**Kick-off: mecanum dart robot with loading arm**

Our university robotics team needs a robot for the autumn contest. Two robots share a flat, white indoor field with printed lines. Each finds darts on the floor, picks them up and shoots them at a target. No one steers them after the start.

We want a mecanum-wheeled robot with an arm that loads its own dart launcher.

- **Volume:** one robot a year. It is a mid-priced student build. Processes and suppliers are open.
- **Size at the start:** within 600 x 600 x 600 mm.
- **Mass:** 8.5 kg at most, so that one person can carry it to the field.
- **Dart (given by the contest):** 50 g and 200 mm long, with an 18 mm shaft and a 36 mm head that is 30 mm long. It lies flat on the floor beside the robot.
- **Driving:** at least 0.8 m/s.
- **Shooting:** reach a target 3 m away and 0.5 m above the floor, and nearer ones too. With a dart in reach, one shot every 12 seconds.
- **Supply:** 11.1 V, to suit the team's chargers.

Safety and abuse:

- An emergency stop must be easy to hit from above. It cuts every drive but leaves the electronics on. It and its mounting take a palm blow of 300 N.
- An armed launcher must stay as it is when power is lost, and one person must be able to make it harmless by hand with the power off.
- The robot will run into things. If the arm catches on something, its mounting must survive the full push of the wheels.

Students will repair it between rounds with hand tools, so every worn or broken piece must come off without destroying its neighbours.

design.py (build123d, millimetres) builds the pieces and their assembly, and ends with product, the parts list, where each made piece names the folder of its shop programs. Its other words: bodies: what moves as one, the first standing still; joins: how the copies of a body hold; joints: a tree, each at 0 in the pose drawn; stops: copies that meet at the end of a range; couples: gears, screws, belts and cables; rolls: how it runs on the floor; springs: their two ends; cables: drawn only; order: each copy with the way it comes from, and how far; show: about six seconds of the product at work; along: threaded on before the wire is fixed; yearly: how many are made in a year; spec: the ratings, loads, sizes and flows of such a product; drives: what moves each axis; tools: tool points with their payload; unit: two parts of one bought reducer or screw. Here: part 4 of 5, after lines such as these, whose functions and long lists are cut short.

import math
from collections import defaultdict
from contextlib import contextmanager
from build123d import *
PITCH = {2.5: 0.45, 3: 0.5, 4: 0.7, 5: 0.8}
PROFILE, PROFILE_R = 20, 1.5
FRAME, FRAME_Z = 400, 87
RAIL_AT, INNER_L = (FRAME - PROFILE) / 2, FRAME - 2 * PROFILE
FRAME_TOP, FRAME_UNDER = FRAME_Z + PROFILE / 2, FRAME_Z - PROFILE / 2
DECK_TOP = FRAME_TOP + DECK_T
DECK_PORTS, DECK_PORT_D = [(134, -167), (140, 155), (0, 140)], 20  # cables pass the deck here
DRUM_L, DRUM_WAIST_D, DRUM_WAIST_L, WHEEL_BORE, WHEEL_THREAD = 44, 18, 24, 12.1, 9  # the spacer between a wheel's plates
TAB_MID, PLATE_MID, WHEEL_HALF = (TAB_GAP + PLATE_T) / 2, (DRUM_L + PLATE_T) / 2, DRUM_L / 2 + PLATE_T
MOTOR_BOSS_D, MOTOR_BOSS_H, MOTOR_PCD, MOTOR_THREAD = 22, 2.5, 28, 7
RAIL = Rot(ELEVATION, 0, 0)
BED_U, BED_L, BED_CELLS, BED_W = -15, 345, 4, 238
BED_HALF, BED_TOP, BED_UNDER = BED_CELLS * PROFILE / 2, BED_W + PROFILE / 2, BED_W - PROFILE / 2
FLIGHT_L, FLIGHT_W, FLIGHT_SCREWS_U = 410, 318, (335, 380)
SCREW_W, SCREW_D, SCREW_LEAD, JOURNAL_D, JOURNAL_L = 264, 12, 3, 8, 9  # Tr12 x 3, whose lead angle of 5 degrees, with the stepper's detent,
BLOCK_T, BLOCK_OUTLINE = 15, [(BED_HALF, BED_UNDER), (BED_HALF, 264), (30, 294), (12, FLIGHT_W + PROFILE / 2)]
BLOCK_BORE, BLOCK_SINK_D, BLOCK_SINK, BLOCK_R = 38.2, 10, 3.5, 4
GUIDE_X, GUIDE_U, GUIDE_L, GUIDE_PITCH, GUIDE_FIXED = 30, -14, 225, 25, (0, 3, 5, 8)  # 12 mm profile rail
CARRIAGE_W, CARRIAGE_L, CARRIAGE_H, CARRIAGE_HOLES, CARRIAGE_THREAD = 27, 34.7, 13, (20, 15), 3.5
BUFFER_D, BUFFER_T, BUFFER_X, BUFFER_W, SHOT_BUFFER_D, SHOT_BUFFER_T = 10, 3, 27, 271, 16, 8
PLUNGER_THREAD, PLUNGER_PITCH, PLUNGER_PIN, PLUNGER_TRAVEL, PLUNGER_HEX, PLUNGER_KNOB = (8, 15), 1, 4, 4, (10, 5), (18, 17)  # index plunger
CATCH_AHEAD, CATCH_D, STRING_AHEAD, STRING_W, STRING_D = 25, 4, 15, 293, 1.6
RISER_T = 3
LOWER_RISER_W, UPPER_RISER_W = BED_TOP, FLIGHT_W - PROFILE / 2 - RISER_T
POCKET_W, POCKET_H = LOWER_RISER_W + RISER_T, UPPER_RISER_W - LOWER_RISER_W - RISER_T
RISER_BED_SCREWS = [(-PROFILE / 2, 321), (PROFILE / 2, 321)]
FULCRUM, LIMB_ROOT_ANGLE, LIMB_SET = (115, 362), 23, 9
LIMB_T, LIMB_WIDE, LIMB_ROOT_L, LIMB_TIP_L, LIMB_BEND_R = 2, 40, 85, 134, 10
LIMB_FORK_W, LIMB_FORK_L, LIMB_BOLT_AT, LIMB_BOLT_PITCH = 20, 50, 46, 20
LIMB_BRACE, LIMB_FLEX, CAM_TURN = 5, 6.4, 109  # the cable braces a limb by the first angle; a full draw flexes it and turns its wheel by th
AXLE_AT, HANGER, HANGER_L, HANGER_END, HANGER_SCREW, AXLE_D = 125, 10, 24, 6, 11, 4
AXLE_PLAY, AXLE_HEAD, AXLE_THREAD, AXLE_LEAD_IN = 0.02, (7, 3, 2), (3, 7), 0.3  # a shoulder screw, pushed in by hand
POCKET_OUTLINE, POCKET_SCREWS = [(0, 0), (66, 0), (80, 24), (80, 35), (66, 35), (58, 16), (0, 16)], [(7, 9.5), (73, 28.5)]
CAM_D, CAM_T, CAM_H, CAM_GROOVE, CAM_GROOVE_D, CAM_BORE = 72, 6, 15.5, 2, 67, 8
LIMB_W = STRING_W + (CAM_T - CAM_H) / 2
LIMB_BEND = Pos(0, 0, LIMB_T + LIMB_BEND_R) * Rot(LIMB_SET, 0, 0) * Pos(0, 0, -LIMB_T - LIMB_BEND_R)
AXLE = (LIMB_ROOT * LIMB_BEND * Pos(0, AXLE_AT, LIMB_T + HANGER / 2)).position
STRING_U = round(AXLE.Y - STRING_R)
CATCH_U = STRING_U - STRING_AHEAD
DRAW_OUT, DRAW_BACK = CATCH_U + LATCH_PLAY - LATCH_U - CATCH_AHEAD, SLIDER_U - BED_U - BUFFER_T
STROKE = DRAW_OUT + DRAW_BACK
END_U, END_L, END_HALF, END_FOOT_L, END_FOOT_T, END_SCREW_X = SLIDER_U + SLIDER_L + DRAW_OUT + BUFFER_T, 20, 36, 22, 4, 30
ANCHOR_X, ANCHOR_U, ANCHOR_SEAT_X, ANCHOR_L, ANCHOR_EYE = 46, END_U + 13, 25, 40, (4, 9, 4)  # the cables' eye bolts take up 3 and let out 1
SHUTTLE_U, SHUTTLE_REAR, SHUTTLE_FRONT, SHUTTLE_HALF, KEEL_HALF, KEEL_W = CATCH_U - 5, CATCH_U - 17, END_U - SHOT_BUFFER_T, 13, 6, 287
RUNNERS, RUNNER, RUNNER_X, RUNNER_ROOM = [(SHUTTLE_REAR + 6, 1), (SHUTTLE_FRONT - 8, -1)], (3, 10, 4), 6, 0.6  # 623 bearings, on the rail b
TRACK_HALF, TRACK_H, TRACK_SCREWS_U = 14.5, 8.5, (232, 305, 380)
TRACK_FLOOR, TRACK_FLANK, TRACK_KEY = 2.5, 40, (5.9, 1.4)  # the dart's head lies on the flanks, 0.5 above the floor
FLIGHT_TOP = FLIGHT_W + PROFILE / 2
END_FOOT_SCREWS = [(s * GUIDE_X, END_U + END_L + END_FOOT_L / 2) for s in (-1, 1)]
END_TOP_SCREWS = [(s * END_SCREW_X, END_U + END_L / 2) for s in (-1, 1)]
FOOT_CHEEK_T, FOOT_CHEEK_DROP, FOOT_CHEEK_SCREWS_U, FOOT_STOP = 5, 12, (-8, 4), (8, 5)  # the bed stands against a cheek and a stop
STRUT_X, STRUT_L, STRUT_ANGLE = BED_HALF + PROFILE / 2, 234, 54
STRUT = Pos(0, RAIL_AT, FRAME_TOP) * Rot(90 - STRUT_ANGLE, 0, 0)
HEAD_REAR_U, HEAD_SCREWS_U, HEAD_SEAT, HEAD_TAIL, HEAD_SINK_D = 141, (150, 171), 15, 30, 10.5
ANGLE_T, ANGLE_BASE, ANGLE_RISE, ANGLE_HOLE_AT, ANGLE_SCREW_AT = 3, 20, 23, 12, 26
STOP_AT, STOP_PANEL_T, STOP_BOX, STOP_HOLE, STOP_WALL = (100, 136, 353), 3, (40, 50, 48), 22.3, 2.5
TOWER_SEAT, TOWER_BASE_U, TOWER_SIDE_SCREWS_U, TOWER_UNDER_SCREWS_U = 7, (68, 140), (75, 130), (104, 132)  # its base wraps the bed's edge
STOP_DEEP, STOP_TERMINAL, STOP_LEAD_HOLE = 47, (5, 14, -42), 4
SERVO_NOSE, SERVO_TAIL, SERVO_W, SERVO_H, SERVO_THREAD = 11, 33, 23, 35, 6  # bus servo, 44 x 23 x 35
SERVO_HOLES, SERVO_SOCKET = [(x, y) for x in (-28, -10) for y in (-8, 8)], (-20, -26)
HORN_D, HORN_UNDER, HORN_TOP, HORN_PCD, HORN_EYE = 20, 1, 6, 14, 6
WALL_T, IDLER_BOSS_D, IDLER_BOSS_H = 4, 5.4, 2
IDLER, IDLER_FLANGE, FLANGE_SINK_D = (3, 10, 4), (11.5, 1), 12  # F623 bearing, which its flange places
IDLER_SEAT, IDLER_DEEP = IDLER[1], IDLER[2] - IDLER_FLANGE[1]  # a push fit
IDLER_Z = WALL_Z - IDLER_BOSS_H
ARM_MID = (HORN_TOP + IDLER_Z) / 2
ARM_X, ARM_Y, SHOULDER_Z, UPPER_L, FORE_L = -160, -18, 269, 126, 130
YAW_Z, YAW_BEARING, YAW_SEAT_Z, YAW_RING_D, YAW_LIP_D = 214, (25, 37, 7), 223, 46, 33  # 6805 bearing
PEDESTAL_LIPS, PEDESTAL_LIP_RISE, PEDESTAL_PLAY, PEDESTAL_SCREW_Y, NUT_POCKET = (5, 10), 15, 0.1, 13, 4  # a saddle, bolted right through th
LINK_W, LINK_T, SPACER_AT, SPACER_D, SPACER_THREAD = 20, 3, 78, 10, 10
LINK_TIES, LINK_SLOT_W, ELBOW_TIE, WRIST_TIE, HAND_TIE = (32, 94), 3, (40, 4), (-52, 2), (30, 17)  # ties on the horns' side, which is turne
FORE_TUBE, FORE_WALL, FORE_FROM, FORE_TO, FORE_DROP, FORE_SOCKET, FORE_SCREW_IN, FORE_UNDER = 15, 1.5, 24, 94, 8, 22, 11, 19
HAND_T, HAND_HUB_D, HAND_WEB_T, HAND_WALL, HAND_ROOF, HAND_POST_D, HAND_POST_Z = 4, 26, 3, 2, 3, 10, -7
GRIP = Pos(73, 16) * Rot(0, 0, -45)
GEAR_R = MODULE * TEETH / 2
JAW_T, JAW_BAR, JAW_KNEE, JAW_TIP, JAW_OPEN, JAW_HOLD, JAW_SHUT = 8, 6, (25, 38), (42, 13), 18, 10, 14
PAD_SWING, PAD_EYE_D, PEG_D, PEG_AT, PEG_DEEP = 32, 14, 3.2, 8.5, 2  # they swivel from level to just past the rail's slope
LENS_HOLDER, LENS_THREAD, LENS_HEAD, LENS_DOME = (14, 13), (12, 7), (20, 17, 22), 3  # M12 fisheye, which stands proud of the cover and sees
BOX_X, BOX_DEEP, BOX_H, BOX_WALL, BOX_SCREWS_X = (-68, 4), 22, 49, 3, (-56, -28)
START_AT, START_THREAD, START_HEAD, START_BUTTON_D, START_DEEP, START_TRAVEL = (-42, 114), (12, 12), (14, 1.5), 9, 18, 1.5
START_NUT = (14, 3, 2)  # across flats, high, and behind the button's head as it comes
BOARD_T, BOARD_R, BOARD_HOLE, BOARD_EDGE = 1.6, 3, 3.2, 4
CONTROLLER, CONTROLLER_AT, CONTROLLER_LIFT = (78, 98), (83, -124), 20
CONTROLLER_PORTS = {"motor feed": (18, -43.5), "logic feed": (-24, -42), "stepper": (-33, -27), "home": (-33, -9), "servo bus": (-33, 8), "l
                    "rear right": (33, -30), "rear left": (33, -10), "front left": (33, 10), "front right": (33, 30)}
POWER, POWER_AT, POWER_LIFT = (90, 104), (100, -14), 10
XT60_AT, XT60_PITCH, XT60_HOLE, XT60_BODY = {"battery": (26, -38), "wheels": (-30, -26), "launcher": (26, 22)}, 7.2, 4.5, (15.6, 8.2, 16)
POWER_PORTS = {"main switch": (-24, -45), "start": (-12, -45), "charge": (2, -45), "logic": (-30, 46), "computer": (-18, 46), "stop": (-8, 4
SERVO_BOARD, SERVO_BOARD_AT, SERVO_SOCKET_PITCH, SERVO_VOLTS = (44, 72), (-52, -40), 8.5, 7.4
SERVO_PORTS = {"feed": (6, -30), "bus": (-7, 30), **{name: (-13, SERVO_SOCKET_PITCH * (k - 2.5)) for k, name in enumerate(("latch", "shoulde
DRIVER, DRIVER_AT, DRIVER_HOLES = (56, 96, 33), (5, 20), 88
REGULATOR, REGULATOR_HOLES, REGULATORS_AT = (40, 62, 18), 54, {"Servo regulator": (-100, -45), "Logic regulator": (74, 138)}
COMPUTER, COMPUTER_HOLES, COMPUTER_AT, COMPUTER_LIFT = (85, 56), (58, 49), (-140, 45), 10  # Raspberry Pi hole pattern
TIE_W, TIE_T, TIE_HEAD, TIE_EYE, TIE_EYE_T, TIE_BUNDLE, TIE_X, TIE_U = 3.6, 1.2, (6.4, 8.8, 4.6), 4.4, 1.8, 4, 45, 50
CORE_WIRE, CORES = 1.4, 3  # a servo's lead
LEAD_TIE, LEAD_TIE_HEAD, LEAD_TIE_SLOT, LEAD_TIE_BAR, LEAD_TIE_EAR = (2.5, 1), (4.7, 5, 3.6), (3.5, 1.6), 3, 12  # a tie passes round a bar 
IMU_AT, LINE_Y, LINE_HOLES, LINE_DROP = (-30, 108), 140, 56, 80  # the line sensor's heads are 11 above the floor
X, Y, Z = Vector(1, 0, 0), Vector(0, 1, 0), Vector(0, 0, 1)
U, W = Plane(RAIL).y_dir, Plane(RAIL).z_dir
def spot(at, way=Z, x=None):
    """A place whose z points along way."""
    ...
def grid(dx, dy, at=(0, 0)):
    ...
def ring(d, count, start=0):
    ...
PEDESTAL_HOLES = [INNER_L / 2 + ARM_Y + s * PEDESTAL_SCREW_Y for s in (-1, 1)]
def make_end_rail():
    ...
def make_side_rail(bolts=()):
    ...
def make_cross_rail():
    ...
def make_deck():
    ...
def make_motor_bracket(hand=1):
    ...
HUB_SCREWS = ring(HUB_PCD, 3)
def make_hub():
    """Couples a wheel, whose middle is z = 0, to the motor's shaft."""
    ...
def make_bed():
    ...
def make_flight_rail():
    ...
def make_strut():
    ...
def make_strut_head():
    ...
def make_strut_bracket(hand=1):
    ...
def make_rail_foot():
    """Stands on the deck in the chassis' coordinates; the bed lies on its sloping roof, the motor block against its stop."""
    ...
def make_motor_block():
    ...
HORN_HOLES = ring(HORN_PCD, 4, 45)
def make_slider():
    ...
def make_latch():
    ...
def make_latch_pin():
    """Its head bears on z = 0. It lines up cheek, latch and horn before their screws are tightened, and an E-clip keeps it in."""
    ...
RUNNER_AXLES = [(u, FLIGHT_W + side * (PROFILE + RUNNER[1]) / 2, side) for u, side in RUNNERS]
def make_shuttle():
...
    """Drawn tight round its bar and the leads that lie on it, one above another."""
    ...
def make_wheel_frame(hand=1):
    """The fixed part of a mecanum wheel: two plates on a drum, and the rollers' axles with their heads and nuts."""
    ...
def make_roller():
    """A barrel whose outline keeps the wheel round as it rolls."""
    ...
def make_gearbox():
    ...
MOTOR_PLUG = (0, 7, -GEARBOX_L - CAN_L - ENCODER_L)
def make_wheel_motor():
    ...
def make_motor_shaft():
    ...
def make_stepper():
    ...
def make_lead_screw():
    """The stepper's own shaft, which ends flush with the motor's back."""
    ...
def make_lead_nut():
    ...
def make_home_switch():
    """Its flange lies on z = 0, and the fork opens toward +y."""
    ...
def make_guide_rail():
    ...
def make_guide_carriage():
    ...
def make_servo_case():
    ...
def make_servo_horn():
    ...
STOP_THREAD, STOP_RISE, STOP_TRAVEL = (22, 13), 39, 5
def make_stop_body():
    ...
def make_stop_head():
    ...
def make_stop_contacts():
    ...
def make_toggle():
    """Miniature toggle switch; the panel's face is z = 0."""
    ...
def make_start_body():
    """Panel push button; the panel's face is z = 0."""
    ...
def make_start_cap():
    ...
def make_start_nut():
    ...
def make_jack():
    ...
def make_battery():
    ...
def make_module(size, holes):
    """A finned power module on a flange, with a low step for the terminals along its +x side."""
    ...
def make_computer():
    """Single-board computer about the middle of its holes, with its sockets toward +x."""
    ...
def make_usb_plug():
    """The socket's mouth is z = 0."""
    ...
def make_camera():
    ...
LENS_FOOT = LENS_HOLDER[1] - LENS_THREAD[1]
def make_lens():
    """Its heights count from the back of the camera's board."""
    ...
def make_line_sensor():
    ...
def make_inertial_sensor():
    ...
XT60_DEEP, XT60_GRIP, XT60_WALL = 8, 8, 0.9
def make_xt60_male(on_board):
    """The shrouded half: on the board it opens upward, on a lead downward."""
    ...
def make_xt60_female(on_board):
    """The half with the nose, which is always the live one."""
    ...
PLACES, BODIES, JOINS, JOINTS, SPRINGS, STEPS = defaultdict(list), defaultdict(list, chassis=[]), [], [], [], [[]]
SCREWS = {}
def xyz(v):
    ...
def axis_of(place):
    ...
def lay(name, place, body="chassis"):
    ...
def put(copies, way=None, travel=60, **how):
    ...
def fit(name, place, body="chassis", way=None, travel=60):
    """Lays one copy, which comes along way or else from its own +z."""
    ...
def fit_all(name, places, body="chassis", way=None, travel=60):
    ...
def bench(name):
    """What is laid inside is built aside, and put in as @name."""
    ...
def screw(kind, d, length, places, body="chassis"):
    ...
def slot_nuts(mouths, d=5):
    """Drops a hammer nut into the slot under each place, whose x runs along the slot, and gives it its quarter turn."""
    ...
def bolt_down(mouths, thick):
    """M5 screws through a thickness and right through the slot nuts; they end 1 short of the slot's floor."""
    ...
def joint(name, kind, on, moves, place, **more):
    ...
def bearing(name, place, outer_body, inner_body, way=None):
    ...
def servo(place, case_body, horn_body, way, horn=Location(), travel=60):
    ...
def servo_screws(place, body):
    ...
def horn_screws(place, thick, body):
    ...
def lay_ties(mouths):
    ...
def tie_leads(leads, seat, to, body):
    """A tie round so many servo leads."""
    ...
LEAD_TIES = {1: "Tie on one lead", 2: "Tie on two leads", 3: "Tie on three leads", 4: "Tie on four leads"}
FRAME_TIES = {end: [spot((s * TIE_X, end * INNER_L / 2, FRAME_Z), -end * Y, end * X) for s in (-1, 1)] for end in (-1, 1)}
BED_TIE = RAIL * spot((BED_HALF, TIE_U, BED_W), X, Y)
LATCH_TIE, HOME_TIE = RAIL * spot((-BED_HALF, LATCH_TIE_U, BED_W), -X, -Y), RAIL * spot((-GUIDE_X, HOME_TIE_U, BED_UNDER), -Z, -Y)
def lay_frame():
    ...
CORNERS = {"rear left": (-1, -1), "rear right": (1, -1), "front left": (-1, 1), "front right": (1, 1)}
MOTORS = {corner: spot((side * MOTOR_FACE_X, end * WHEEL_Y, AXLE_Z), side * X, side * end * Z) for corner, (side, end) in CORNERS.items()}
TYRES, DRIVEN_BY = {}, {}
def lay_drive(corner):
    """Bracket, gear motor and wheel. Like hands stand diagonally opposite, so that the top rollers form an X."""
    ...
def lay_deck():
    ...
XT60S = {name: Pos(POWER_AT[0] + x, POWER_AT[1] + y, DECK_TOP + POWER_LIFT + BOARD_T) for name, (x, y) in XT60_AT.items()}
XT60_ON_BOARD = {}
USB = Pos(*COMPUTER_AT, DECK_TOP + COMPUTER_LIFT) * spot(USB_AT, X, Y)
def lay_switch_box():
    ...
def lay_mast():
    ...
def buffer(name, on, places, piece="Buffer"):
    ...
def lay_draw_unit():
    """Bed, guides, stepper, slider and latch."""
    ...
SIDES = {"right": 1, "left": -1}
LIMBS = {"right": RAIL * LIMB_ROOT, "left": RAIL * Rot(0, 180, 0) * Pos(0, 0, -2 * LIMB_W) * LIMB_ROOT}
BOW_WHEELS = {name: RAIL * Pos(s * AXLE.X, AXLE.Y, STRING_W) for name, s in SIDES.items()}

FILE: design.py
RUNNER_PLACES = {f"{end} {name} runner": (RAIL * spot((s * RUNNER_X - RUNNER[2] / 2, u, w), X), side) for end, (u, w, side) in zip(("rear", "front"), RUNNER_AXLES) for name, s in SIDES.items()}


def lay_shuttle():
    with bench("shuttle"):
        shuttle = put([lay("Shuttle", RAIL, "shuttle")])[0]
        JOINS.append([fit("Dowel 4x12", RAIL * spot((-KEEL_HALF, CATCH_U, STRING_W), X), "shuttle", travel=30), shuttle, "glue"])
        rings = [bearing("Runner bearing", place, name, "shuttle", -side * U)[1] for name, (place, side) in RUNNER_PLACES.items()]
        for k, (u, w, side) in enumerate(RUNNER_AXLES):
            pin = fit("Dowel 3x26", RAIL * spot((-SHUTTLE_HALF, u, w), X), "shuttle", travel=40)
            JOINS.extend([[pin, shuttle, "glue"], *[[inner, pin, "press"] for inner in rings[2 * k:2 * k + 2]]])


def lay_bow():
    mouths = slot_nuts([RAIL * spot((x, u, BED_TOP), Z, Y) for x, u in RISER_BED_SCREWS + END_FOOT_SCREWS])
    fit("Lower riser", RAIL * Pos(0, 0, LOWER_RISER_W), way=U, travel=120)
    with bench("end block"):
        end = put([lay("End block", RAIL)])[0]
        rings = bearing("Tail bearing", RAIL * spot((0, END_U, SCREW_W), Y), "chassis", "screw", -U)
        JOINS.extend([[rings[0], end, "press"], [rings[1], "Lead screw-1", "press"]])  # a light push fit on the journal; the motor takes the thrust
        buffer("catch", end, [RAIL * spot((s * BUFFER_X, END_U, BUFFER_W), Y) for s in (-1, 1)])
        buffer("shot", end, [RAIL * spot((0, END_U, STRING_W), Y)], "Shot buffer")
        for side, s in SIDES.items():  # the inner nut braces the bow, the thin one outside locks the setting
            with bench(f"{side} eye bolt"):
                put([lay("Eye bolt", RAIL * spot((s * ANCHOR_X, ANCHOR_U, CABLE_W), s * X, s * Z))])
                fit("Thin nut M4", RAIL * spot((s * END_HALF, ANCHOR_U, CABLE_W), s * X, Y), way=-s * X, travel=40)
            fit("Lock nut M4", RAIL * spot((s * ANCHOR_SEAT_X, ANCHOR_U, CABLE_W), -s * X, Y), way=U, travel=20)
            put([f"@{side} eye bolt"], s * X)
    put(["@end block"], path=[xyz(12 * U), xyz(80 * W)])
    bolt_down(mouths[:2], RISER_T)
    bolt_down(mouths[2:], RISER_T + END_FOOT_T)
    for name, s in SIDES.items():
        root, limb, wheel = LIMBS[name], f"{name} limb", f"{name} bow wheel"
        tip, inward = root * LIMB_BEND, axis_of(root)
        fit(f"{name.title()} limb pocket", RAIL * Pos(s * FULCRUM[0], FULCRUM[1], POCKET_W) * Rot(0, 0, 90 + s * LIMB_ROOT_ANGLE))
        screw("Tapping", 3.5, 13, [RAIL * spot((x, u, LOWER_RISER_W), -Z) for x, u in RISER_POCKET_SCREWS if s * x > 0])
        with bench(wheel):
            disc = put([lay("Bow wheel", BOW_WHEELS[name], wheel)])[0]
            for z, way in ((CAM_T / 2, Z), (CAM_T / 2 - CAM_H, -Z)):
                JOINS.append([fit("Bush", BOW_WHEELS[name] * spot((0, 0, z), way), wheel, travel=20), disc, "press"])
        with bench(limb):
            blade = put([lay("Limb", root, limb)])[0]
            fit_all("Axle hanger", [tip * Pos(k * TINE_X, AXLE_AT, LIMB_T + HANGER / 2) for k in (-1, 1)], limb)
            put([f"@{wheel}"], Plane(tip).y_dir, 90)
            axle = RAIL * Pos(s * AXLE.X, AXLE.Y, LIMB_W - LIMB_WIDE / 2)
            fit("Axle", axle, limb)
            screw("Button", 3, 10, [tip * spot((k * TINE_X, AXLE_AT - HANGER_SCREW, 0), -Z) for k in (-1, 1)], limb)  # once the axle has lined the hangers up
            fit("Lock nut M3", axle * Rot(180, 0, 0), limb, travel=15)
        put([f"@{limb}"], -inward)
        bolts = [root * Pos(k * LIMB_BOLT_PITCH / 2, -LIMB_BOLT_AT, 0) for k in (-1, 1)]
        screw("Button", 4, 25, [bolt * Rot(180, 0, 0) for bolt in bolts])
        fit_all("Lock nut M4", [bolt * Pos(0, 0, LIMB_T + POCKET_OUTLINE[-1][1]) for bolt in bolts], travel=12)
        joint(limb, "hinge", "chassis", limb, spot(root.position, -s * W), range=[0, LIMB_FLEX], flexes=blade)  # the root stays on its pocket while the rest bends
        joint(wheel, "hinge", limb, wheel, spot(BOW_WHEELS[name].position, -s * W), range=[0, CAM_TURN])
    with bench("flight rail"):
        put([lay("Flight rail", RAIL * spot((0, BED_U, FLIGHT_W), Y, X))])
        mouths = slot_nuts([RAIL * spot((0, u, FLIGHT_W - PROFILE / 2), -Z, Y) for u in FLIGHT_SCREWS_U])
        fit("Upper riser", RAIL * Pos(0, 0, UPPER_RISER_W), way=-W)
        bolt_down(mouths, RISER_T)
        mouths = slot_nuts([RAIL * spot((0, u, FLIGHT_TOP), Z, Y) for u in TRACK_SCREWS_U], 3)
        fit("Flight track", RAIL)
        fit_all("Countersunk screw M3x8", [mouth * Pos(0, 0, TRACK_FLOOR) for mouth in mouths], travel=20)
        lay_shuttle()
        put(["@shuttle"], -U, 280)
    put(["@flight rail"], W, 90)
    screw("Button", 5, 25, [RAIL * spot((0, BED_U - BLOCK_T + BLOCK_SINK, FLIGHT_W), -Y)])
    screw("Tapping", 3.5, 13, [RAIL * Pos(x, u, UPPER_RISER_W + RISER_T) for x, u in RISER_POCKET_SCREWS + END_TOP_SCREWS])
    joint("shuttle", "slide", "chassis", "shuttle", RAIL * spot((0, STRING_U, FLIGHT_W), Y), range=[-STROKE, 0], after={"draw": -DRAW_BACK})
    for name, (place, side) in RUNNER_PLACES.items():
        joint(name, "hinge", "shuttle", name, place)


STOP = RAIL * Pos(*STOP_AT)


def lay_launcher():
    with bench("launcher"):
        lay_draw_unit()
        lay_bow()
        for s in (-1, 1):
            mouths = slot_nuts([RAIL * spot((s * BED_HALF, u, BED_W), s * X, Y) for u in HEAD_SCREWS_U])
            fit("Strut head", RAIL * Pos(s * STRUT_X, 0, 0), way=s * X)
            bolt_down(mouths, PROFILE)
            fit("Strut", Pos(s * STRUT_X, 0, 0) * STRUT, way=-axis_of(STRUT))
            screw("Button", 5, 25, [Pos(s * STRUT_X, 0, 0) * STRUT * Pos(0, 0, STRUT_L + HEAD_SEAT)])
        mouths = slot_nuts([RAIL * spot((GUIDE_X, u, BED_UNDER), -Z, Y) for u in TOWER_UNDER_SCREWS_U] + [RAIL * spot((BED_HALF, u, BED_W), X, Y) for u in TOWER_SIDE_SCREWS_U])
        with bench("stop button"):
            put([lay("Stop tower", RAIL)])
            put([lay("Stop button body", STOP), lay("Stop button head", STOP, "stop button")], W)
            fit("Stop button nut", STOP * spot((0, 0, -STOP_PANEL_T), -Z))
            fit("Stop button contacts", STOP, way=-W)
        put(["@stop button"], X, 120)
        bolt_down(mouths[:2], TOWER_SEAT)
        bolt_down(mouths[2:], TOWER_SEAT)
        for mouth in (BED_TIE, LATCH_TIE, HOME_TIE):
            lay_ties([mouth])
        cheek = slot_nuts([RAIL * spot((BED_HALF, u, BED_W), X, Y) for u in FOOT_CHEEK_SCREWS_U])
    put(["@launcher"], Z, 300)
    bolt_down(cheek, FOOT_CHEEK_T)
    for name, s in SIDES.items():
        face = STRUT_X - PROFILE / 2
        mouths = slot_nuts([spot((s * (face - 2 * ANGLE_T - ANGLE_HOLE_AT), RAIL_AT, FRAME_TOP), Z, X), Pos(s * face, 0, 0) * STRUT * spot((0, 0, ANGLE_SCREW_AT), -s * X, Z)])
        fit(f"{name.title()} strut bracket", spot((s * (face - 2 * ANGLE_T), RAIL_AT, FRAME_TOP), Z, -s * Y))
        for mouth in mouths:
            bolt_down([mouth], ANGLE_T)
    joint("stop button", "slide", "chassis", "stop button", STOP * Rot(180, 0, 0), range=[0, STOP_TRAVEL], holds_by=["Stop button head-1", "Stop button body-1"])


ARM = Pos(ARM_X, ARM_Y)
UPPER = ARM * SHOULDER
FORE = UPPER * Pos(UPPER_L, 0) * Rot(0, 0, 90)
WRIST = FORE * Pos(FORE_L, 0)
HAND = WRIST * Rot(0, 0, -90)
JAW_SIDES = {"driven": -1, "idle": 1}
JAWS = {s: HAND * GRIP * Pos(0, s * GEAR_R, HORN_TOP) for s in (1, -1)}
LINK_TIES_AT = [UPPER * Pos(x, 0, HORN_TOP + LINK_T) for x in LINK_TIES]


def lay_idler(place, link, link_body, case_body):
    """The bearing opposite a horn, and the screw that clamps its inner ring to the servo's back."""
    rings = bearing("Idler bearing", place * spot((0, 0, IDLER_Z), -Z), link_body, case_body)
    JOINS.append([rings[0], link, "press"])
    screw("Cap", 3, 16, [place * spot((0, 0, IDLER_Z - IDLER[2]), -Z)], case_body)


def lay_jaw(name, s):
    """A jaw with its pad, which swivels in a bearing against its spring."""
    body, pad, seat = f"{name} jaw", f"{name} pad", JAWS[s] * pad_seat(s)
    with bench(body):
        finger = put([lay(body.capitalize(), JAWS[s], body)])[0]
        JOINS.append([bearing("Idler bearing", seat * spot((0, 0, EYE_Z + IDLER_DEEP), -Z), body, pad)[0], finger, "glue"])
        with bench(pad):
            put([lay("Jaw pad", seat, pad)])
            spring = fit(f"{name.title()} pad spring", seat, pad, travel=15)
        put([f"@{pad}"], -axis_of(seat), 20)
        screw("Tapping", 2.9, 9.5, [seat * Pos(0, 0, EYE_Z + IDLER_DEEP)], pad)
        if s > 0:
            for way in (-Z, Z):
                JOINS.append([bearing("Idler bearing", JAWS[s] * spot((0, 0, JAW_T / 2), way), body, "hand")[0], finger, "press"])
    put([f"@{body}"], X)
    (_, low), (_, high) = spring_legs(s)
    SPRINGS.append({"copy": spring, "from": [pad, xyz((seat * Pos(low)).position)], "to": [body, xyz((seat * Pos(high)).position)]})


def lay_arm():
    with bench("arm"):
        pedestal = put([lay("Pedestal", ARM)])[0]
        DRIVEN_BY["yaw"] = servo(ARM * YAW_SERVO, "chassis", "turret", X)
        servo_screws(ARM * YAW_SERVO, "chassis")
        rings = bearing("Yaw bearing", ARM * Pos(0, 0, YAW_SEAT_Z), "chassis", "turret")
        turret = fit("Turret", ARM, "turret")
        pad = ARM * SAG_POST * spot(SAG_PAD, -Y)
        JOINS.append([fit("Buffer", pad, "turret", -axis_of(pad), 10), turret, "glue"])
        JOINS.extend([[rings[0], pedestal, "glue"], [rings[1], turret, "glue"]])
        horn_screws(ARM * YAW_SERVO, WALL_T, "turret")
        DRIVEN_BY["shoulder"] = servo(UPPER, "turret", "upper arm", X)
        servo_screws(UPPER, "turret")
        with bench("forearm"):
            elbow = put([lay("Elbow holder", FORE, "forearm")])[0]
            DRIVEN_BY["elbow"] = servo(FORE * ELBOW_SERVO, "forearm", "upper arm", X)
            servo_screws(FORE * ELBOW_SERVO, "forearm")
            fit("Forearm tube", FORE * spot((FORE_FROM, FORE_DROP, ARM_MID), X, Z), "forearm")
            wrist = fit("Wrist holder", WRIST, "forearm", -Y)
            screw("Tapping", 2.9, 25, [FORE * spot((x, FORE_UNDER, ARM_MID), Y) for x in (FORE_FROM + FORE_SCREW_IN, FORE_TO - FORE_SCREW_IN)], "forearm")
            DRIVEN_BY["wrist"] = servo(WRIST, "forearm", "hand", X)
            servo_screws(WRIST, "forearm")
        link = fit("Horn plate", UPPER * Pos(0, 0, HORN_TOP), "upper arm")
        horn_screws(UPPER, LINK_T, "upper arm")
        put(["@forearm"], Z)
        horn_screws(FORE, LINK_T, "upper arm")
        fit("Link spacer", UPPER * Pos(SPACER_AT, 0, IDLER_Z), "upper arm", -X)
        screw("Button", 4, 10, [UPPER * Pos(SPACER_AT, 0, HORN_TOP + LINK_T)], "upper arm")
        plate = fit("Idler plate", UPPER * Pos(0, 0, IDLER_Z - LINK_T), "upper arm", -X)
        screw("Button", 4, 10, [UPPER * spot((SPACER_AT, 0, IDLER_Z - LINK_T), -Z)], "upper arm")
        lay_idler(UPPER, plate, "upper arm", "turret")
        lay_idler(FORE, plate, "upper arm", "forearm")
        hand = fit("Hand", HAND, "hand", Z, 80)
        horn_screws(HAND, HAND_T, "hand")
        lay_idler(WRIST, hand, "hand", "forearm")
        DRIVEN_BY["grip"] = servo(HAND * GRIP_SERVO, "hand", "driven jaw", Plane(HAND * GRIP_SERVO).x_dir)
        servo_screws(HAND * GRIP_SERVO, "hand")
        lay_jaw("driven", -1)
        horn_screws(HAND * GRIP_SERVO, WALL_T, "driven jaw")
        lay_jaw("idle", 1)
        screw("Tapping", 2.9, 16, [JAWS[1] * Pos(0, 0, JAW_T)], "hand")
        tie_leads(1, HAND * HAND_TIE_AT, hand, "hand")
        tie_leads(2, WRIST * WRIST_TIE_AT, wrist, "forearm")
        tie_leads(3, FORE * ELBOW_TIE_AT, elbow, "forearm")
        for seat in LINK_TIES_AT:
            tie_leads(3, seat, link, "upper arm")
        tie_leads(4, ARM * TURRET_TIE_AT, turret, "turret")
        tie_leads(4, ARM * PEDESTAL_TIE, pedestal, "chassis")
    put(["@arm"], Z, 150)
    fit_all("Lock nut M5", [ARM * spot((NUT_SEAT_X, s * PEDESTAL_SCREW_Y, FRAME_Z), X, Y) for s in (-1, 1)], travel=12)
    screw("Cap", 5, 40, [ARM * spot((RAIL_FACE_X - PEDESTAL_LIPS[0], s * PEDESTAL_SCREW_Y, FRAME_Z), -X) for s in (-1, 1)])
    # The ranges are the program's limits. Where the launcher or the mast is in the way, the joint named in "after" swings the arm clear first.
    joint("yaw", "hinge", "chassis", "turret", ARM * YAW_SERVO, range=[-90, 90], after={"elbow": -40})
    joint("shoulder", "hinge", "turret", "upper arm", UPPER, range=[-10, 140], after={"yaw": -90, "elbow": -50})  # at -10 the idler plate is 9 from the drawn string
    joint("elbow", "hinge", "upper arm", "forearm", FORE, range=[-160, 20], after={"yaw": -90, "wrist": 60})
    joint("wrist", "hinge", "forearm", "hand", WRIST, range=[-20, 205], after={"yaw": -90})
    joint("grip", "hinge", "hand", "driven jaw", JAWS[-1], range=[-JAW_OPEN, JAW_SHUT])
    joint("idle jaw", "hinge", "hand", "idle jaw", JAWS[1] * Rot(180, 0, 0), range=[-JAW_OPEN, JAW_SHUT])
    for name, s in JAW_SIDES.items():  # the springs keep the pads level against their pegs, until the track lifts the dart's head
        seat = JAWS[s] * pad_seat(s)
        joint(f"{name} pad", "hinge", f"{name} jaw", f"{name} pad", spot(seat.position, s * axis_of(seat)), range=[0, PAD_SWING])


def lay_robot():
    lay_frame()
    for corner in CORNERS:
        lay_drive(corner)
    lay_deck()
    lay_switch_box()
    lay_launcher()
    lay_mast()
    lay_arm()
    # Plugs are held by their contacts' friction, and pulled off by hand
    for name, place in XT60S.items():
        plug = fit("XT60 plug", place * Pos(0, 0, XT60_BODY[2]), travel=15) if name == "battery" else fit("XT60 male plug", place * Pos(0, 0, XT60_GRIP), travel=15)
        JOINS.append([plug, XT60_ON_BOARD[name], "press"])
    JOINS.append([put([lay("USB plug", USB)], path=[xyz(12 * X), xyz(40 * Z), xyz(-200 * X)])[0], "Vision computer-1", "press"])


lay_robot()


def copies(name, piece):
    return [place * piece for place in PLACES[name]]


def screws(name):
    return copies(name, make_screw(*SCREWS[name]))


if __name__ == "__main__":
    assembly = Compound(children=[
        *copies("End rail", make_end_rail()),  # End rail
        *copies("Left rail", make_side_rail(PEDESTAL_HOLES)),  # Left rail
        *copies("Side rail", make_side_rail()),  # Side rail
        *copies("Cross rail", make_cross_rail()),  # Cross rail
        *copies("Deck", make_deck()),  # Deck
        *copies("Motor bracket A", make_motor_bracket(1)),  # Motor bracket A
        *copies("Motor bracket B", make_motor_bracket(-1)),  # Motor bracket B
        *copies("Gearbox", make_gearbox()),  # Gearbox
        *copies("Wheel motor", make_wheel_motor()),  # Wheel motor
        *copies("Motor shaft", make_motor_shaft()),  # Motor shaft
        *copies("Hub", make_hub()),  # Hub
        *copies("Wheel frame A", make_wheel_frame(1)),  # Wheel frame A
        *copies("Wheel frame B", make_wheel_frame(-1)),  # Wheel frame B
        *copies("Roller", make_roller()),  # Roller
        *copies("Rail foot", make_rail_foot()),  # Rail foot
        *copies("Bed", make_bed()),  # Bed
        *copies("Flight rail", make_flight_rail()),  # Flight rail
        *copies("Flight track", make_flight_track()),  # Flight track
        *copies("Strut", make_strut()),  # Strut
        *copies("Strut head", make_strut_head()),  # Strut head
        *copies("Right strut bracket", make_strut_bracket(1)),  # Right strut bracket
        *copies("Left strut bracket", make_strut_bracket(-1)),  # Left strut bracket
        *copies("Motor block", make_motor_block()),  # Motor block
        *copies("Stepper", make_stepper()),  # Stepper
        *copies("Lead screw", make_lead_screw()),  # Lead screw
        *copies("Lead nut", make_lead_nut()),  # Lead nut
        *copies("Tail bearing outer ring", make_bearing(TAIL_BEARING, True)),  # Tail bearing outer ring
        *copies("Tail bearing inner ring", make_bearing(TAIL_BEARING, False)),  # Tail bearing inner ring
        *copies("Guide rail", make_guide_rail()),  # Guide rail
        *copies("Guide carriage", make_guide_carriage()),  # Guide carriage
        *copies("Home switch", make_home_switch()),  # Home switch
        *copies("Home switch spacer", make_home_switch_spacer()),  # Home switch spacer
        *copies("Buffer", make_buffer(BUFFER_D, BUFFER_T)),  # Buffer
        *copies("Shot buffer", make_buffer(SHOT_BUFFER_D, SHOT_BUFFER_T)),  # Shot buffer
        *copies("Slider", make_slider()),  # Slider
        *copies("Latch", make_latch()),  # Latch
        *copies("Latch pin", make_latch_pin()),  # Latch pin
        *copies("E-clip", make_clip()),  # E-clip
        *copies("Safety body", make_plunger_body()),  # Safety body
        *copies("Safety knob", make_plunger_knob()),  # Safety knob
        *copies("Shuttle", make_shuttle()),  # Shuttle
        *copies("Runner bearing outer ring", make_bearing(RUNNER, True)),  # Runner bearing outer ring
        *copies("Runner bearing inner ring", make_bearing(RUNNER, False)),  # Runner bearing inner ring
        *copies("End block", make_end_block()),  # End block
        *copies("Lower riser", make_riser(False)),  # Lower riser
        *copies("Upper riser", make_riser(True)),  # Upper riser
        *copies("Right limb pocket", make_limb_pocket(1)),  # Right limb pocket
        *copies("Left limb pocket", make_limb_pocket(-1)),  # Left limb pocket
        *copies("Limb", make_limb()),  # Limb
        *copies("Axle hanger", make_axle_hanger()),  # Axle hanger
        *copies("Bow wheel", make_bow_wheel()),  # Bow wheel
        *copies("Bush", make_bush()),  # Bush
        *copies("Axle", make_axle()),  # Axle
        *copies("Eye bolt", make_eye_bolt()),  # Eye bolt
        *copies("Stop tower", make_stop_tower()),  # Stop tower
        *copies("Stop button body", make_stop_body()),  # Stop button body
        *copies("Stop button head", make_stop_head()),  # Stop button head
        *copies("Stop button nut", make_sleeve(STOP_THREAD[0], 29, 6)),  # Stop button nut
        *copies("Stop button contacts", make_stop_contacts()),  # Stop button contacts
        *copies("Pedestal", make_pedestal()),  # Pedestal
        *copies("Turret", make_turret()),  # Turret
        *copies("Yaw bearing outer ring", make_bearing(YAW_BEARING, True)),  # Yaw bearing outer ring
        *copies("Yaw bearing inner ring", make_bearing(YAW_BEARING, False)),  # Yaw bearing inner ring
        *copies("Servo case", make_servo_case()),  # Servo case
        *copies("Servo horn", make_servo_horn()),  # Servo horn
        *copies("Idler bearing outer ring", make_flanged_ring()),  # Idler bearing outer ring
        *copies("Idler bearing inner ring", make_bearing(IDLER, False)),  # Idler bearing inner ring
        *copies("Horn plate", make_link_plate(True)),  # Horn plate
        *copies("Idler plate", make_link_plate(False)),  # Idler plate
        *copies("Link spacer", make_link_spacer()),  # Link spacer
        *copies("Elbow holder", make_elbow_holder()),  # Elbow holder
        *copies("Forearm tube", make_forearm_tube()),  # Forearm tube
        *copies("Wrist holder", make_wrist_holder()),  # Wrist holder
        *copies("Hand", make_hand()),  # Hand
        *copies("Driven jaw", make_driven_jaw()),  # Driven jaw
        *copies("Idle jaw", make_idle_jaw()),  # Idle jaw
        *copies("Jaw pad", make_jaw_pad()),  # Jaw pad
        *copies("Driven pad spring", make_pad_spring(-1)),  # Driven pad spring
        *copies("Idle pad spring", make_pad_spring(1)),  # Idle pad spring
        *copies("Mast foot", make_mast_foot()),  # Mast foot
        *copies("Post", make_post()),  # Post
        *copies("Camera base", make_camera_base()),  # Camera base
        *copies("Camera cover", make_camera_cover()),  # Camera cover
        *copies("Camera", make_camera()),  # Camera
        *copies("Lens", make_lens()),  # Lens
        *copies("Switch box", make_switch_box()),  # Switch box
        *copies("Main switch", make_toggle()),  # Main switch
        *copies("Main switch nut", make_hexagon(6, 8, 1.6)),  # Main switch nut
        *copies("Charge socket", make_jack()),  # Charge socket
        *copies("Charge socket nut", make_hexagon(8, 10, 2)),  # Charge socket nut
        *copies("Start button body", make_start_body()),  # Start button body
        *copies("Start button cap", make_start_cap()),  # Start button cap
        *copies("Start button nut", make_start_nut()),  # Start button nut
        *copies("Battery", make_battery()),  # Battery
        *copies("Battery strap", make_battery_strap()),  # Battery strap
        *copies("Battery pad", make_battery_pad()),  # Battery pad
        *copies("Power board", make_power_board()),  # Power board
        *copies("Controller board", make_controller_board()),  # Controller board
        *copies("Servo board", make_servo_board()),  # Servo board
        *copies("XT60 socket", make_xt60_male(True)),  # XT60 socket
        *copies("XT60 plug", make_xt60_female(False)),  # XT60 plug
        *copies("XT60 outlet", make_xt60_female(True)),  # XT60 outlet
        *copies("XT60 male plug", make_xt60_male(False)),  # XT60 male plug
        *copies("USB plug", make_usb_plug()),  # USB plug
        *copies("Stepper driver", make_module(DRIVER, DRIVER_HOLES)),  # Stepper driver
        *copies("Servo regulator", make_module(REGULATOR, REGULATOR_HOLES)),  # Servo regulator
        *copies("Logic regulator", make_module(REGULATOR, REGULATOR_HOLES)),  # Logic regulator
        *copies("Vision computer", make_computer()),  # Vision computer
        *copies("Inertial sensor", make_inertial_sensor()),  # Inertial sensor
        *copies("Line sensor", make_line_sensor()),  # Line sensor
        *copies("Standoff M2.5x10", make_hexagon(2.5, 5, COMPUTER_LIFT)),  # Standoff M2.5x10
        *copies("Standoff M3x10", make_hexagon(3, 5.5, POWER_LIFT)),  # Standoff M3x10
        *copies("Standoff M3x20", make_hexagon(3, 5.5, CONTROLLER_LIFT)),  # Standoff M3x20
        *copies("Standoff M3x80", make_hexagon(3, 5.5, LINE_DROP)),  # Standoff M3x80
        *copies("Grommet", make_grommet()),  # Grommet
        *copies("Cable tie", make_cable_tie()),  # Cable tie
        *copies("Tie on one lead", make_lead_tie(1)),  # Tie on one lead
        *copies("Tie on two leads", make_lead_tie(2)),  # Tie on two leads
        *copies("Tie on three leads", make_lead_tie(3)),  # Tie on three leads
        *copies("Tie on four leads", make_lead_tie(4)),  # Tie on four leads
        *copies("Slot nut M3", make_slot_nut(3)),  # Slot nut M3
        *copies("Slot nut M4", make_slot_nut(4)),  # Slot nut M4
        *copies("Slot nut M5", make_slot_nut(5)),  # Slot nut M5
        *copies("Lock nut M3", make_hexagon(3, *LOCK_NUT[3])),  # Lock nut M3
        *copies("Lock nut M4", make_hexagon(4, *LOCK_NUT[4])),  # Lock nut M4
        *copies("Lock nut M5", make_hexagon(5, *LOCK_NUT[5])),  # Lock nut M5
        *copies("Thin nut M4", make_hexagon(4, *THIN_NUT[4])),  # Thin nut M4
        *copies("Thin nut M8x1", make_hexagon(8, *THIN_NUT[8])),  # Thin nut M8x1
        *copies("Set screw M4x5", make_set_screw()),  # Set screw M4x5
        *copies("Countersunk screw M3x8", make_sunk_screw(3, 8)),  # Countersunk screw M3x8
        *copies("Dowel 3x26", make_dowel(RUNNER[0], 2 * SHUTTLE_HALF)),  # Dowel 3x26
        *copies("Dowel 4x12", make_dowel(CATCH_D, 2 * KEEL_HALF)),  # Dowel 4x12
        *screws("Button screw M2.5x6"),  # Button screw M2.5x6
        *screws("Button screw M2.5x8"),  # Button screw M2.5x8
        *screws("Button screw M3x6"),  # Button screw M3x6
        *screws("Button screw M3x8"),  # Button screw M3x8
        *screws("Button screw M3x10"),  # Button screw M3x10
        *screws("Button screw M4x6"),  # Button screw M4x6
        *screws("Button screw M4x10"),  # Button screw M4x10
        *screws("Button screw M4x25"),  # Button screw M4x25
        *screws("Button screw M5x8"),  # Button screw M5x8
        *screws("Button screw M5x10"),  # Button screw M5x10
        *screws("Button screw M5x12"),  # Button screw M5x12
        *screws("Button screw M5x25"),  # Button screw M5x25
        *screws("Cap screw M3x8"),  # Cap screw M3x8
        *screws("Cap screw M3x16"),  # Cap screw M3x16
        *screws("Cap screw M5x16"),  # Cap screw M5x16
        *screws("Cap screw M5x25"),  # Cap screw M5x25
        *screws("Cap screw M5x40"),  # Cap screw M5x40
        *screws("Tapping screw 2.2x9.5"),  # Tapping screw 2.2x9.5
        *screws("Tapping screw 2.9x9.5"),  # Tapping screw 2.9x9.5
        *screws("Tapping screw 2.9x13"),  # Tapping screw 2.9x13
        *screws("Tapping screw 2.9x16"),  # Tapping screw 2.9x16
        *screws("Tapping screw 2.9x25"),  # Tapping screw 2.9x25
        *screws("Tapping screw 3.5x13"),  # Tapping screw 3.5x13
        *screws("Tapping screw 3.5x19"),  # Tapping screw 3.5x19
    ])

# ================================================================ the product
def thread(d, at, way, length, male=False, pitch=None):
    return {"male": male, "d": d, "pitch": pitch or PITCH[d], "from": xyz(Vector(at)), "to": xyz(Vector(at) + way * length)}


def made(name, material, finish, **more):
    return {name: {"folder": name.lower().replace(" ", "_"), "material": material, "finish": finish, **more}}


def bought(name, what, material, finish, grams, *threads):
    return {name: {"bought": what, "material": material, "finish": finish, "grams": grams, **({"threads": list(threads)} if threads else {})}}


EXTRUDED, PLATE, BENT = "aluminium 6063-T6", "aluminium 6061-T6", "aluminium 5052-H32"
BRIGHT, BLACK, BLACK_METAL = "aluminium", "black plastic", "black anodised"
GEAR_MOTOR = "black planetary gear motor 36 mm, 27:1, 12 V, 2.3 A, 175 rpm, 0.88 N m, shaft in two ball bearings, with Hall encoder"
MECANUM = "mecanum wheel 100 mm, set of two left and two right, aluminium plates, nine rubber rollers on ball bearings, 15 kg"
SCREW_MOTOR = "lead screw stepper motor NEMA 23, 56 x 56, 2.8 A, 1.2 N m, detent torque at least 0.04 N m, with lead screw Tr12 x 3, bronze nut and a hexagon socket in the shaft's rear end"
GUIDE = "profile rail and carriage miniature 12, standard, 225 long, 2.84 kN"
SERVO = "serial bus servo 44 x 23 x 35, 7.4 V, metal gears, 240 deg, 1.7 N m, with aluminium horn"
STOP_BUTTON = "emergency stop switch for a 22 mm hole, 40 mm mushroom, yellow collar, 1 NC, 10 A"
START_BUTTON = "panel push button 12 mm, momentary, flush, 2 A"
PLUNGER = "index plunger M8x1, pin 4, travel 4, with rest position"
FLANGED_BEARING = "flanged ball bearing F623 ZZ, 3 x 10 x 4, flange 11.5 x 1"
MAIN_SWITCH, CHARGE_SOCKET = "miniature toggle switch 6 mm bush, 28 V 5 A, with nut", "DC panel socket 5.5 x 2.1, 12 V 3 A, with nut"

PIECES = {
    **made("End rail", EXTRUDED, BRIGHT), **made("Side rail", EXTRUDED, BRIGHT), **made("Left rail", EXTRUDED, BRIGHT), **made("Cross rail", EXTRUDED, BRIGHT), **made("Deck", "acrylic", "white plastic"),
    **made("Motor bracket A", BENT, BRIGHT), **made("Motor bracket B", BENT, BRIGHT), **made("Hub", PLATE, BRIGHT),
    **made("Rail foot", "PETG", BLACK), **made("Bed", EXTRUDED, BRIGHT), **made("Flight rail", EXTRUDED, BRIGHT), **made("Strut", EXTRUDED, BRIGHT),
    **made("Flight track", "PA12", "white plastic"), **made("Home switch spacer", "PETG", BLACK),
    **made("Strut head", "PA12", "#3a3f47 plastic"), **made("Right strut bracket", BENT, BRIGHT), **made("Left strut bracket", BENT, BRIGHT),
    **made("Motor block", PLATE, BLACK_METAL), **made("Slider", "PA12", "#3a3f47 plastic"), **made("Latch", "stainless steel 304", "stainless steel"),
    **made("Shuttle", "PA12", "#2b2d32 plastic"), **made("End block", "PA12", BLACK), **made("Lower riser", PLATE, BRIGHT), **made("Upper riser", PLATE, BRIGHT),
    **made("Right limb pocket", "PA12", BLACK), **made("Left limb pocket", "PA12", BLACK), **made("Limb", "spring steel", "blackened steel"),
    **made("Axle hanger", PLATE, BRIGHT), **made("Bow wheel", PLATE, BRIGHT), **made("Stop tower", "PA12", "#2b2d32 plastic"),
    **made("Pedestal", "PA12", "white plastic"), **made("Turret", "PA12", BLACK), **made("Horn plate", PLATE, BLACK_METAL), **made("Idler plate", PLATE, BLACK_METAL),
    **made("Link spacer", PLATE, BLACK_METAL), **made("Elbow holder", "PA12", "#ecd94e plastic"), **made("Forearm tube", EXTRUDED, BRIGHT), **made("Wrist holder", "PA12", BLACK),
    **made("Hand", "PA12", BLACK), **made("Driven jaw", "PA12", "#e08ab4 plastic"), **made("Idle jaw", "PA12", BLACK), **made("Jaw pad", "PA12", BLACK),
    **made("Mast foot", "PETG", "#a9ecd9 plastic"), **made("Post", PLATE, BRIGHT), **made("Camera base", "PA12", BLACK), **made("Camera cover", "PETG", "#2b2d32 plastic"),
    **made("Switch box", "PETG", BLACK), **made("Battery strap", "PETG", BLACK), **made("Battery pad", "foam", "black rubber"),
    **made("Power board", "FR4", "green"), **made("Controller board", "FR4", "green"), **made("Servo board", "FR4", "green"),
    **made("Latch pin", "stainless steel 303", "stainless steel"), **made("Driven pad spring", "spring steel", "steel"), **made("Idle pad spring", "spring steel", "steel"),
    **bought("Safety body", PLUNGER, "zinc steel", "zinc steel", 6, thread(PLUNGER_THREAD[0], (0, 0, -1), -Z, PLUNGER_THREAD[1] - 1, True, PLUNGER_PITCH)),
    **bought("Safety knob", PLUNGER, "steel pin, blackened, with a pa6 knob", "black", 6),
    **bought("Idler bearing outer ring", FLANGED_BEARING, "bearing steel", "ground steel", 1.3), **bought("Idler bearing inner ring", FLANGED_BEARING, "bearing steel", "ground steel", 0.5),
    **bought("Roller", MECANUM, "rubber", "black rubber", 10.5),
    **bought("Gearbox", GEAR_MOTOR, "steel and zinc", "blackened steel", 125, *[thread(3, p, -Z, MOTOR_THREAD) for p in ring(MOTOR_PCD, 4, 45)]),
    **bought("Wheel motor", GEAR_MOTOR, "zinc steel", "black paint", 170), **bought("Motor shaft", GEAR_MOTOR, "steel C45", "steel", 11),
    **bought("Stepper", SCREW_MOTOR, "steel and aluminium", "black paint", 620), **bought("Lead screw", SCREW_MOTOR, "steel C45", "steel", 210),
    **bought("Lead nut", SCREW_MOTOR, "bronze", "bronze", 62),
    **bought("Guide rail", GUIDE, "bearing steel", "ground steel", 146),
    **bought("Guide carriage", GUIDE, "bearing steel", "ground steel", 34, *[thread(3, (x, y, CARRIAGE_H), -Z, CARRIAGE_THREAD) for x, y in grid(*CARRIAGE_HOLES)]),
    **bought("Home switch", "slotted optical switch, T type, 5 mm slot, 5 to 24 V, NPN", "PBT", BLACK, 2.4),
    **bought("Bush", "flanged sintered bronze bush 4 x 8 x 8, flange 12 x 2", "sintered bronze", "bronze", 3),
    **bought("Axle", "shoulder screw 4 x 40, M3, 12.9", "alloy steel 12.9", "blackened steel", 5, thread(AXLE_THREAD[0], (0, 0, 0), -Z, AXLE_THREAD[1], True)),
    **bought("Eye bolt", "swing eye bolt M4 x 40, stainless A2", "stainless steel 304", "stainless steel", 5, thread(4, (0, 0, -ANCHOR_L), Z, ANCHOR_L - ANCHOR_EYE[1] / 2, True)),
    **bought("Servo case", SERVO, "pa6, glass-filled", BLACK, 39, *[thread(2.5, (x, y, -SERVO_H), Z, SERVO_THREAD) for x, y in SERVO_HOLES], thread(3, (0, 0, -SERVO_H), Z, SERVO_THREAD + 2)),
    **bought("Servo horn", SERVO, "aluminium", BRIGHT, 4, *[thread(2.5, (x, y, HORN_TOP), -Z, HORN_TOP - HORN_UNDER) for x, y in HORN_HOLES]),
    **bought("Stop button body", STOP_BUTTON, "pa6", "#f0a81e plastic", 14, thread(STOP_THREAD[0], (0, 0, -STOP_THREAD[1]), Z, STOP_THREAD[1], True, 1.5)),
    **bought("Stop button head", STOP_BUTTON, "pa6", "#e8402c plastic", 14), **bought("Stop button contacts", STOP_BUTTON, "pa6", "grey plastic", 17),
    **bought("Stop button nut", STOP_BUTTON, "pa6", "grey plastic", 4, thread(STOP_THREAD[0], (0, 0, 0), Z, 6, pitch=1.5)),
    **bought("Main switch", MAIN_SWITCH, "brass and pa6", "chrome", 4, thread(6, (0, 0, -BOX_WALL), Z, 8, True, 0.75)),
    **bought("Main switch nut", MAIN_SWITCH, "brass", "chrome", 0.4, thread(6, (0, 0, 0), Z, 1.6, pitch=0.75)),
    **bought("Charge socket", CHARGE_SOCKET, "brass and pa6", "steel", 3, thread(8, (0, 0, 0), -Z, 8, True, 1)),
    **bought("Charge socket nut", CHARGE_SOCKET, "brass", "steel", 0.6, thread(8, (0, 0, 0), Z, 2, pitch=1)),
    **bought("Start button body", START_BUTTON, "stainless steel 304", "stainless steel", 5, thread(START_THREAD[0], (0, 0, 0), -Z, START_THREAD[1], True, 0.75)),
    **bought("Start button cap", START_BUTTON, "stainless steel 304", "stainless steel", 0.8),
    **bought("Start button nut", START_BUTTON, "nickel brass", "nickel", 1.1, thread(START_THREAD[0], (0, 0, -START_NUT[2]), -Z, START_NUT[1], pitch=0.75)),
    **bought("Battery", "lithium-ion battery pack 3S2P, 11.1 V, 5.2 Ah, 40 A, with protection board and thermistor", "lithium cells in shrink sleeve", "#1c8fe0 plastic", 310),
    **bought("XT60 socket", "XT60 board connector, male, 30 A, 60 A peak", "pa6 and brass", "#f5922a plastic", 3), **bought("XT60 plug", "XT60 cable plug, female, 30 A, 60 A peak", "pa6 and brass", "#f5922a plastic", 3),
    **bought("XT60 outlet", "XT60 board connector, female, 30 A, 60 A peak", "pa6 and brass", "#f5922a plastic", 3), **bought("XT60 male plug", "XT60 cable plug, male, 30 A, 60 A peak", "pa6 and brass", "#f5922a plastic", 3),
    **bought("USB plug", "USB type A plug, moulded on the camera's lead", "PVC and steel", BLACK, 5),
    **bought("Stepper driver", "stepper driver module 9 to 42 V, 4 A", "aluminium", "black paint", 170),
    **bought("Servo regulator", "step-down converter module 12 V to 7.4 V, 15 A", "aluminium", "black paint", 60),
    **bought("Logic regulator", "step-down converter module 12 V to 5 V, 5 A", "aluminium", BRIGHT, 50),
    **bought("Vision computer", "single-board computer 85 x 56 with heat sink, 5 V 3 A", "FR4", "green plastic", 50),
    **bought("Camera", "USB camera module 32 x 32, with M12 lens holder, 5 V 1 W", "FR4", BLACK, 8, thread(LENS_THREAD[0], (0, 0, LENS_HOLDER[1]), -Z, LENS_THREAD[1] + 1, pitch=0.5)),
    **bought("Lens", "fisheye lens M12, 200 degrees", "glass and aluminium", BLACK_METAL, 7, thread(LENS_THREAD[0], (0, 0, LENS_FOOT), Z, LENS_HEAD[1] - LENS_FOOT - 1, True, 0.5)),
    **bought("Inertial sensor", "inertial sensor module, 3.3 V, on foam tape", "ABS", "grey plastic", 8),
    **bought("Line sensor", "line sensor bar, 8 channels, I2C, 3.3 V", "FR4", BLACK, 12),
    "Grommet": {"bought": "rubber grommet for a 20 mm hole, 20 x 15, 3 mm panel", "material": "rubber", "finish": "black rubber", "grams": 2.17, "flexible": True},
    **bought("Cable tie", "screw-mount cable tie, 3.6 wide, with an eye for M4, drawn closed on 4 mm and cut", "pa66", BLACK, 0.81),
    **{f"{name} {side} ring": {"bought": f"BEARING {number}"} for name, number in (("Tail bearing", 688), ("Yaw bearing", 6805), ("Runner bearing", 623)) for side in ("outer", "inner")},
    **{f"Dowel {size}": {"bought": f"ISO2338 {size}"} for size in ("3x26", "4x12")},
    **{f"Lock nut M{d}": {"bought": f"ISO10511 M{d}"} for d in LOCK_NUT},
    "Buffer": {"bought": "FOOT 10x3"}, "Shot buffer": {"bought": "FOOT 16x8"}, "Set screw M4x5": {"bought": "ISO4026 M4x5"}, "Countersunk screw M3x8": {"bought": "ISO10642 M3x8"},
    "Thin nut M4": {"bought": "ISO4035 M4"}, "Thin nut M8x1": {"bought": "ISO4035 M8x1"}, "E-clip": {"bought": "DIN6799 4"},
}
for leads, name in LEAD_TIES.items():
    PIECES[name] = {"bought": f"cable tie 2.5 x 100, nylon, 80 N, drawn closed on {CORES * leads} cores and cut", "material": "pa66", "finish": BLACK, "grams": 0.2, "flexible": True}
for letter in "AB":
    PIECES |= bought(f"Wheel frame {letter}", MECANUM, "aluminium and steel", BRIGHT, 160, *[thread(3, (x, y, -WHEEL_HALF), Z, WHEEL_THREAD) for x, y in HUB_SCREWS])
for d in (3, 4, 5):
    PIECES |= bought(f"Slot nut M{d}", f"hammer-head T-nut M{d} for series 20 profile", "mild steel", "zinc steel", 1, thread(d, (0, 0, 1.3), -Z, 4.4))
for d, length, grams in ((2.5, COMPUTER_LIFT, 1.4), (3, POWER_LIFT, 1.6), (3, CONTROLLER_LIFT, 3.5), (3, LINE_DROP, 15)):
    PIECES |= bought(f"Standoff M{d}x{length}", f"brass board standoff M{d} x {length}, tapped at both ends", "brass", "brass", grams,
                     thread(d, (0, 0, 0), Z, length / 2), thread(d, (0, 0, length), -Z, length / 2))
for name, (kind, d, length) in SCREWS.items():
    PIECES[name] = {"bought": {"Button": "ISO7380 M", "Cap": "ISO4762 M", "Tapping": "TAPPING "}[kind] + f"{d}x{length}"}


def cable(d, colour, *stations, shift=Vector()):
    """Stations are points of the chassis, or (body, point); the cable runs smoothly through them."""
    bodies, points = zip(*[s if isinstance(s, tuple) and isinstance(s[0], str) else ("chassis", s) for s in stations])
    points = [Vector(p) + shift for p in points]
    runs = [(b - a).normalized() for a, b in zip(points, points[1:])]
    ways = [(a + b).normalized() for a, b in zip(runs[:1] + runs, runs + runs[-1:])]
    return [{"d": d, "finish": f"{colour} plastic", "through": [[body, xyz(p), xyz(way)] for body, p, way in zip(bodies, points, ways)]}]


def twin(d, gap, *points):
    """A red and a black lead side by side."""
    return cable(d, RED, *points, shift=-gap / 2) + cable(d, "black", *points, shift=gap / 2)


def on(place, *point):
    return (place * Pos(*point)).position


def port(board_at, lift, at, rise=14):
    """Down into a socket of a board."""
    socket = Vector(board_at[0] + at[0], board_at[1] + at[1], DECK_TOP + lift + BOARD_T)
    return socket + Z * (rise + 4), socket + Z * 2


def to_controller(name, rise=14):
    return port(CONTROLLER_AT, CONTROLLER_LIFT, CONTROLLER_PORTS[name], rise)


def from_power(name, rise=14):
    return port(POWER_AT, POWER_LIFT, POWER_PORTS[name], rise)[::-1]


def from_servo_board(name, rise=14):
    return port(SERVO_BOARD_AT, POWER_LIFT, SERVO_PORTS[name], rise)[::-1]


def from_xt60(name):
    return on(XT60S[name], 0, 0, XT60_BODY[2] + XT60_GRIP), on(XT60S[name], 0, 0, XT60_BODY[2] + XT60_GRIP + 12)


def to_module(name, y):
    """Into the row of terminals of a power module."""
    (x0, y0), size = (DRIVER_AT, DRIVER) if name == "Stepper driver" else (REGULATORS_AT[name], REGULATOR)
    terminal = Vector(x0 + size[0] / 2 - 4, y0 + y, DECK_TOP + size[2] / 2)
    return terminal + Z * 16, terminal


def from_motor(corner):
    return on(MOTORS[corner], *MOTOR_PLUG) + axis_of(MOTORS[corner]) * 4, on(MOTORS[corner], *MOTOR_PLUG) - axis_of(MOTORS[corner]) * 14


def through_deck(k, dx=0):
    return [(DECK_PORTS[k][0] + dx, DECK_PORTS[k][1], z) for z in (FRAME_TOP - 4, DECK_TOP + 5)]


def through_tie(mouth, way):
    """Straight through a cable tie's loop, along way."""
    return [on(mouth * TIE_LOOP, 0, 0, 0) + way * s * TIE_W for s in (-1, 1)]


def under_frame(end):
    return [p for mouth in FRAME_TIES[end] for p in through_tie(mouth, X)]


def stop_lead(colour, s):
    """From the power board up the bed's right side and round the tower, behind the string's sweep, to a terminal of the stop button."""
    x, y, z = STOP_TERMINAL
    run = [*from_power("stop"), Vector(62, 12, 160), Vector(62, -66, 172), on(RAIL, 54, 22, 220), *through_tie(BED_TIE, U), on(RAIL, 64, 66, 232), on(RAIL, 116, 76, 254), on(STOP, 31, -32, -56)]
    return cable(1.8, colour, *[p + X * s * 0.9 for p in run], on(STOP, 30 + s, s * y - 5, z - 1), on(STOP, STOP_BOX[0] / 2 + 2, s * y, z), on(STOP, x + 6, s * y, z), on(STOP, x - 3, s * y, z))


def marks(body, frame, *points):
    """Places along a servo's lead, which runs along their x and lies flat on their z = 0. A point is x, y, z, heading and slope."""
    return [(body, frame * Pos(x, y, z) * Rot(0, 0, heading) * Rot(0, -slope, 0)) for x, y, z, heading, slope in points]


def tied(body, seat):
    return marks(body, seat, *[(s * LEAD_TIE[0], 0, 0, 0, 0) for s in (-1, 1)])


def layer(k, places):
    """The way of the lead that lies on k others."""
    return [(body, place * Pos(0, 0, (k + 0.5) * CORE_WIRE)) for body, place in places]


def turned_over(places):
    return [(body, place * Rot(180, 0, 0)) for body, place in places]


def servo_port(name):
    return [("chassis", spot(p, X, Z)) for p in from_servo_board(name, 8)]


def to_servo(place, side, body="chassis"):
    return marks(body, place, *[(SERVO_SOCKET[0], side * (SERVO_W / 2 + out), SERVO_SOCKET[1], -90 * side, 0) for out in (4, -4)])


def servo_lead(*places, signal="white"):
    """Supply, ground and signal side by side."""
    return [{"d": CORE_WIRE, "finish": f"{colour} plastic", "through": [[body, xyz(on(place, 0, k * CORE_WIRE, 0)), xyz(Plane(place).x_dir)] for body, place in places]}
            for k, colour in enumerate(("black", signal, RED), -1)]


# The arm's leads are tied on both sides of every joint and cross it along its axis, so that they twist there and keep their length.
UPRIGHT, BED_SIDE = ARM * spot((0, 0, 0), X, Z), RAIL * spot((0, 0, 0), -X, Z)  # height, y to the rear and x; w, u and x to the left
TO_TURRET = [*marks("chassis", UPRIGHT, (144, 4, 62, 0, -95), (122, 0, 32, 0, -140), (106, 0, 13, 0, -90)), *tied("chassis", ARM * PEDESTAL_TIE),
             *marks("turret", UPRIGHT, (143, 0, -2 * CORE_WIRE, 0, 0), (158, 0, 14, 0, 74), (169, 0, 38, 0, 48), (194, 0, 46, 0, 0)), *tied("turret", ARM * TURRET_TIE_AT)]
TO_FOREARM = [*TO_TURRET, *marks("turret", UPPER, (-11, 0, 24, 0, 0), (-2, 0, 18, 0, -90)), *marks("upper arm", UPPER, (9, 0, 9.5, 0, -5)), *tied("upper arm", LINK_TIES_AT[0]),
              *marks("upper arm", UPPER, (SPACER_AT, 0, 12, 0, 0)), *tied("upper arm", LINK_TIES_AT[1]), *marks("upper arm", UPPER, (UPPER_L - 9, 0, 9.5, 0, 5), (UPPER_L + 2, 0, 18, 0, 90)),
              *marks("forearm", FORE, (9, 0, 24, 0, 0), (24, 2, 12, 10, -55)), *tied("forearm", FORE * ELBOW_TIE_AT)]
TO_WRIST = [*TO_FOREARM, *tied("forearm", WRIST * WRIST_TIE_AT)]
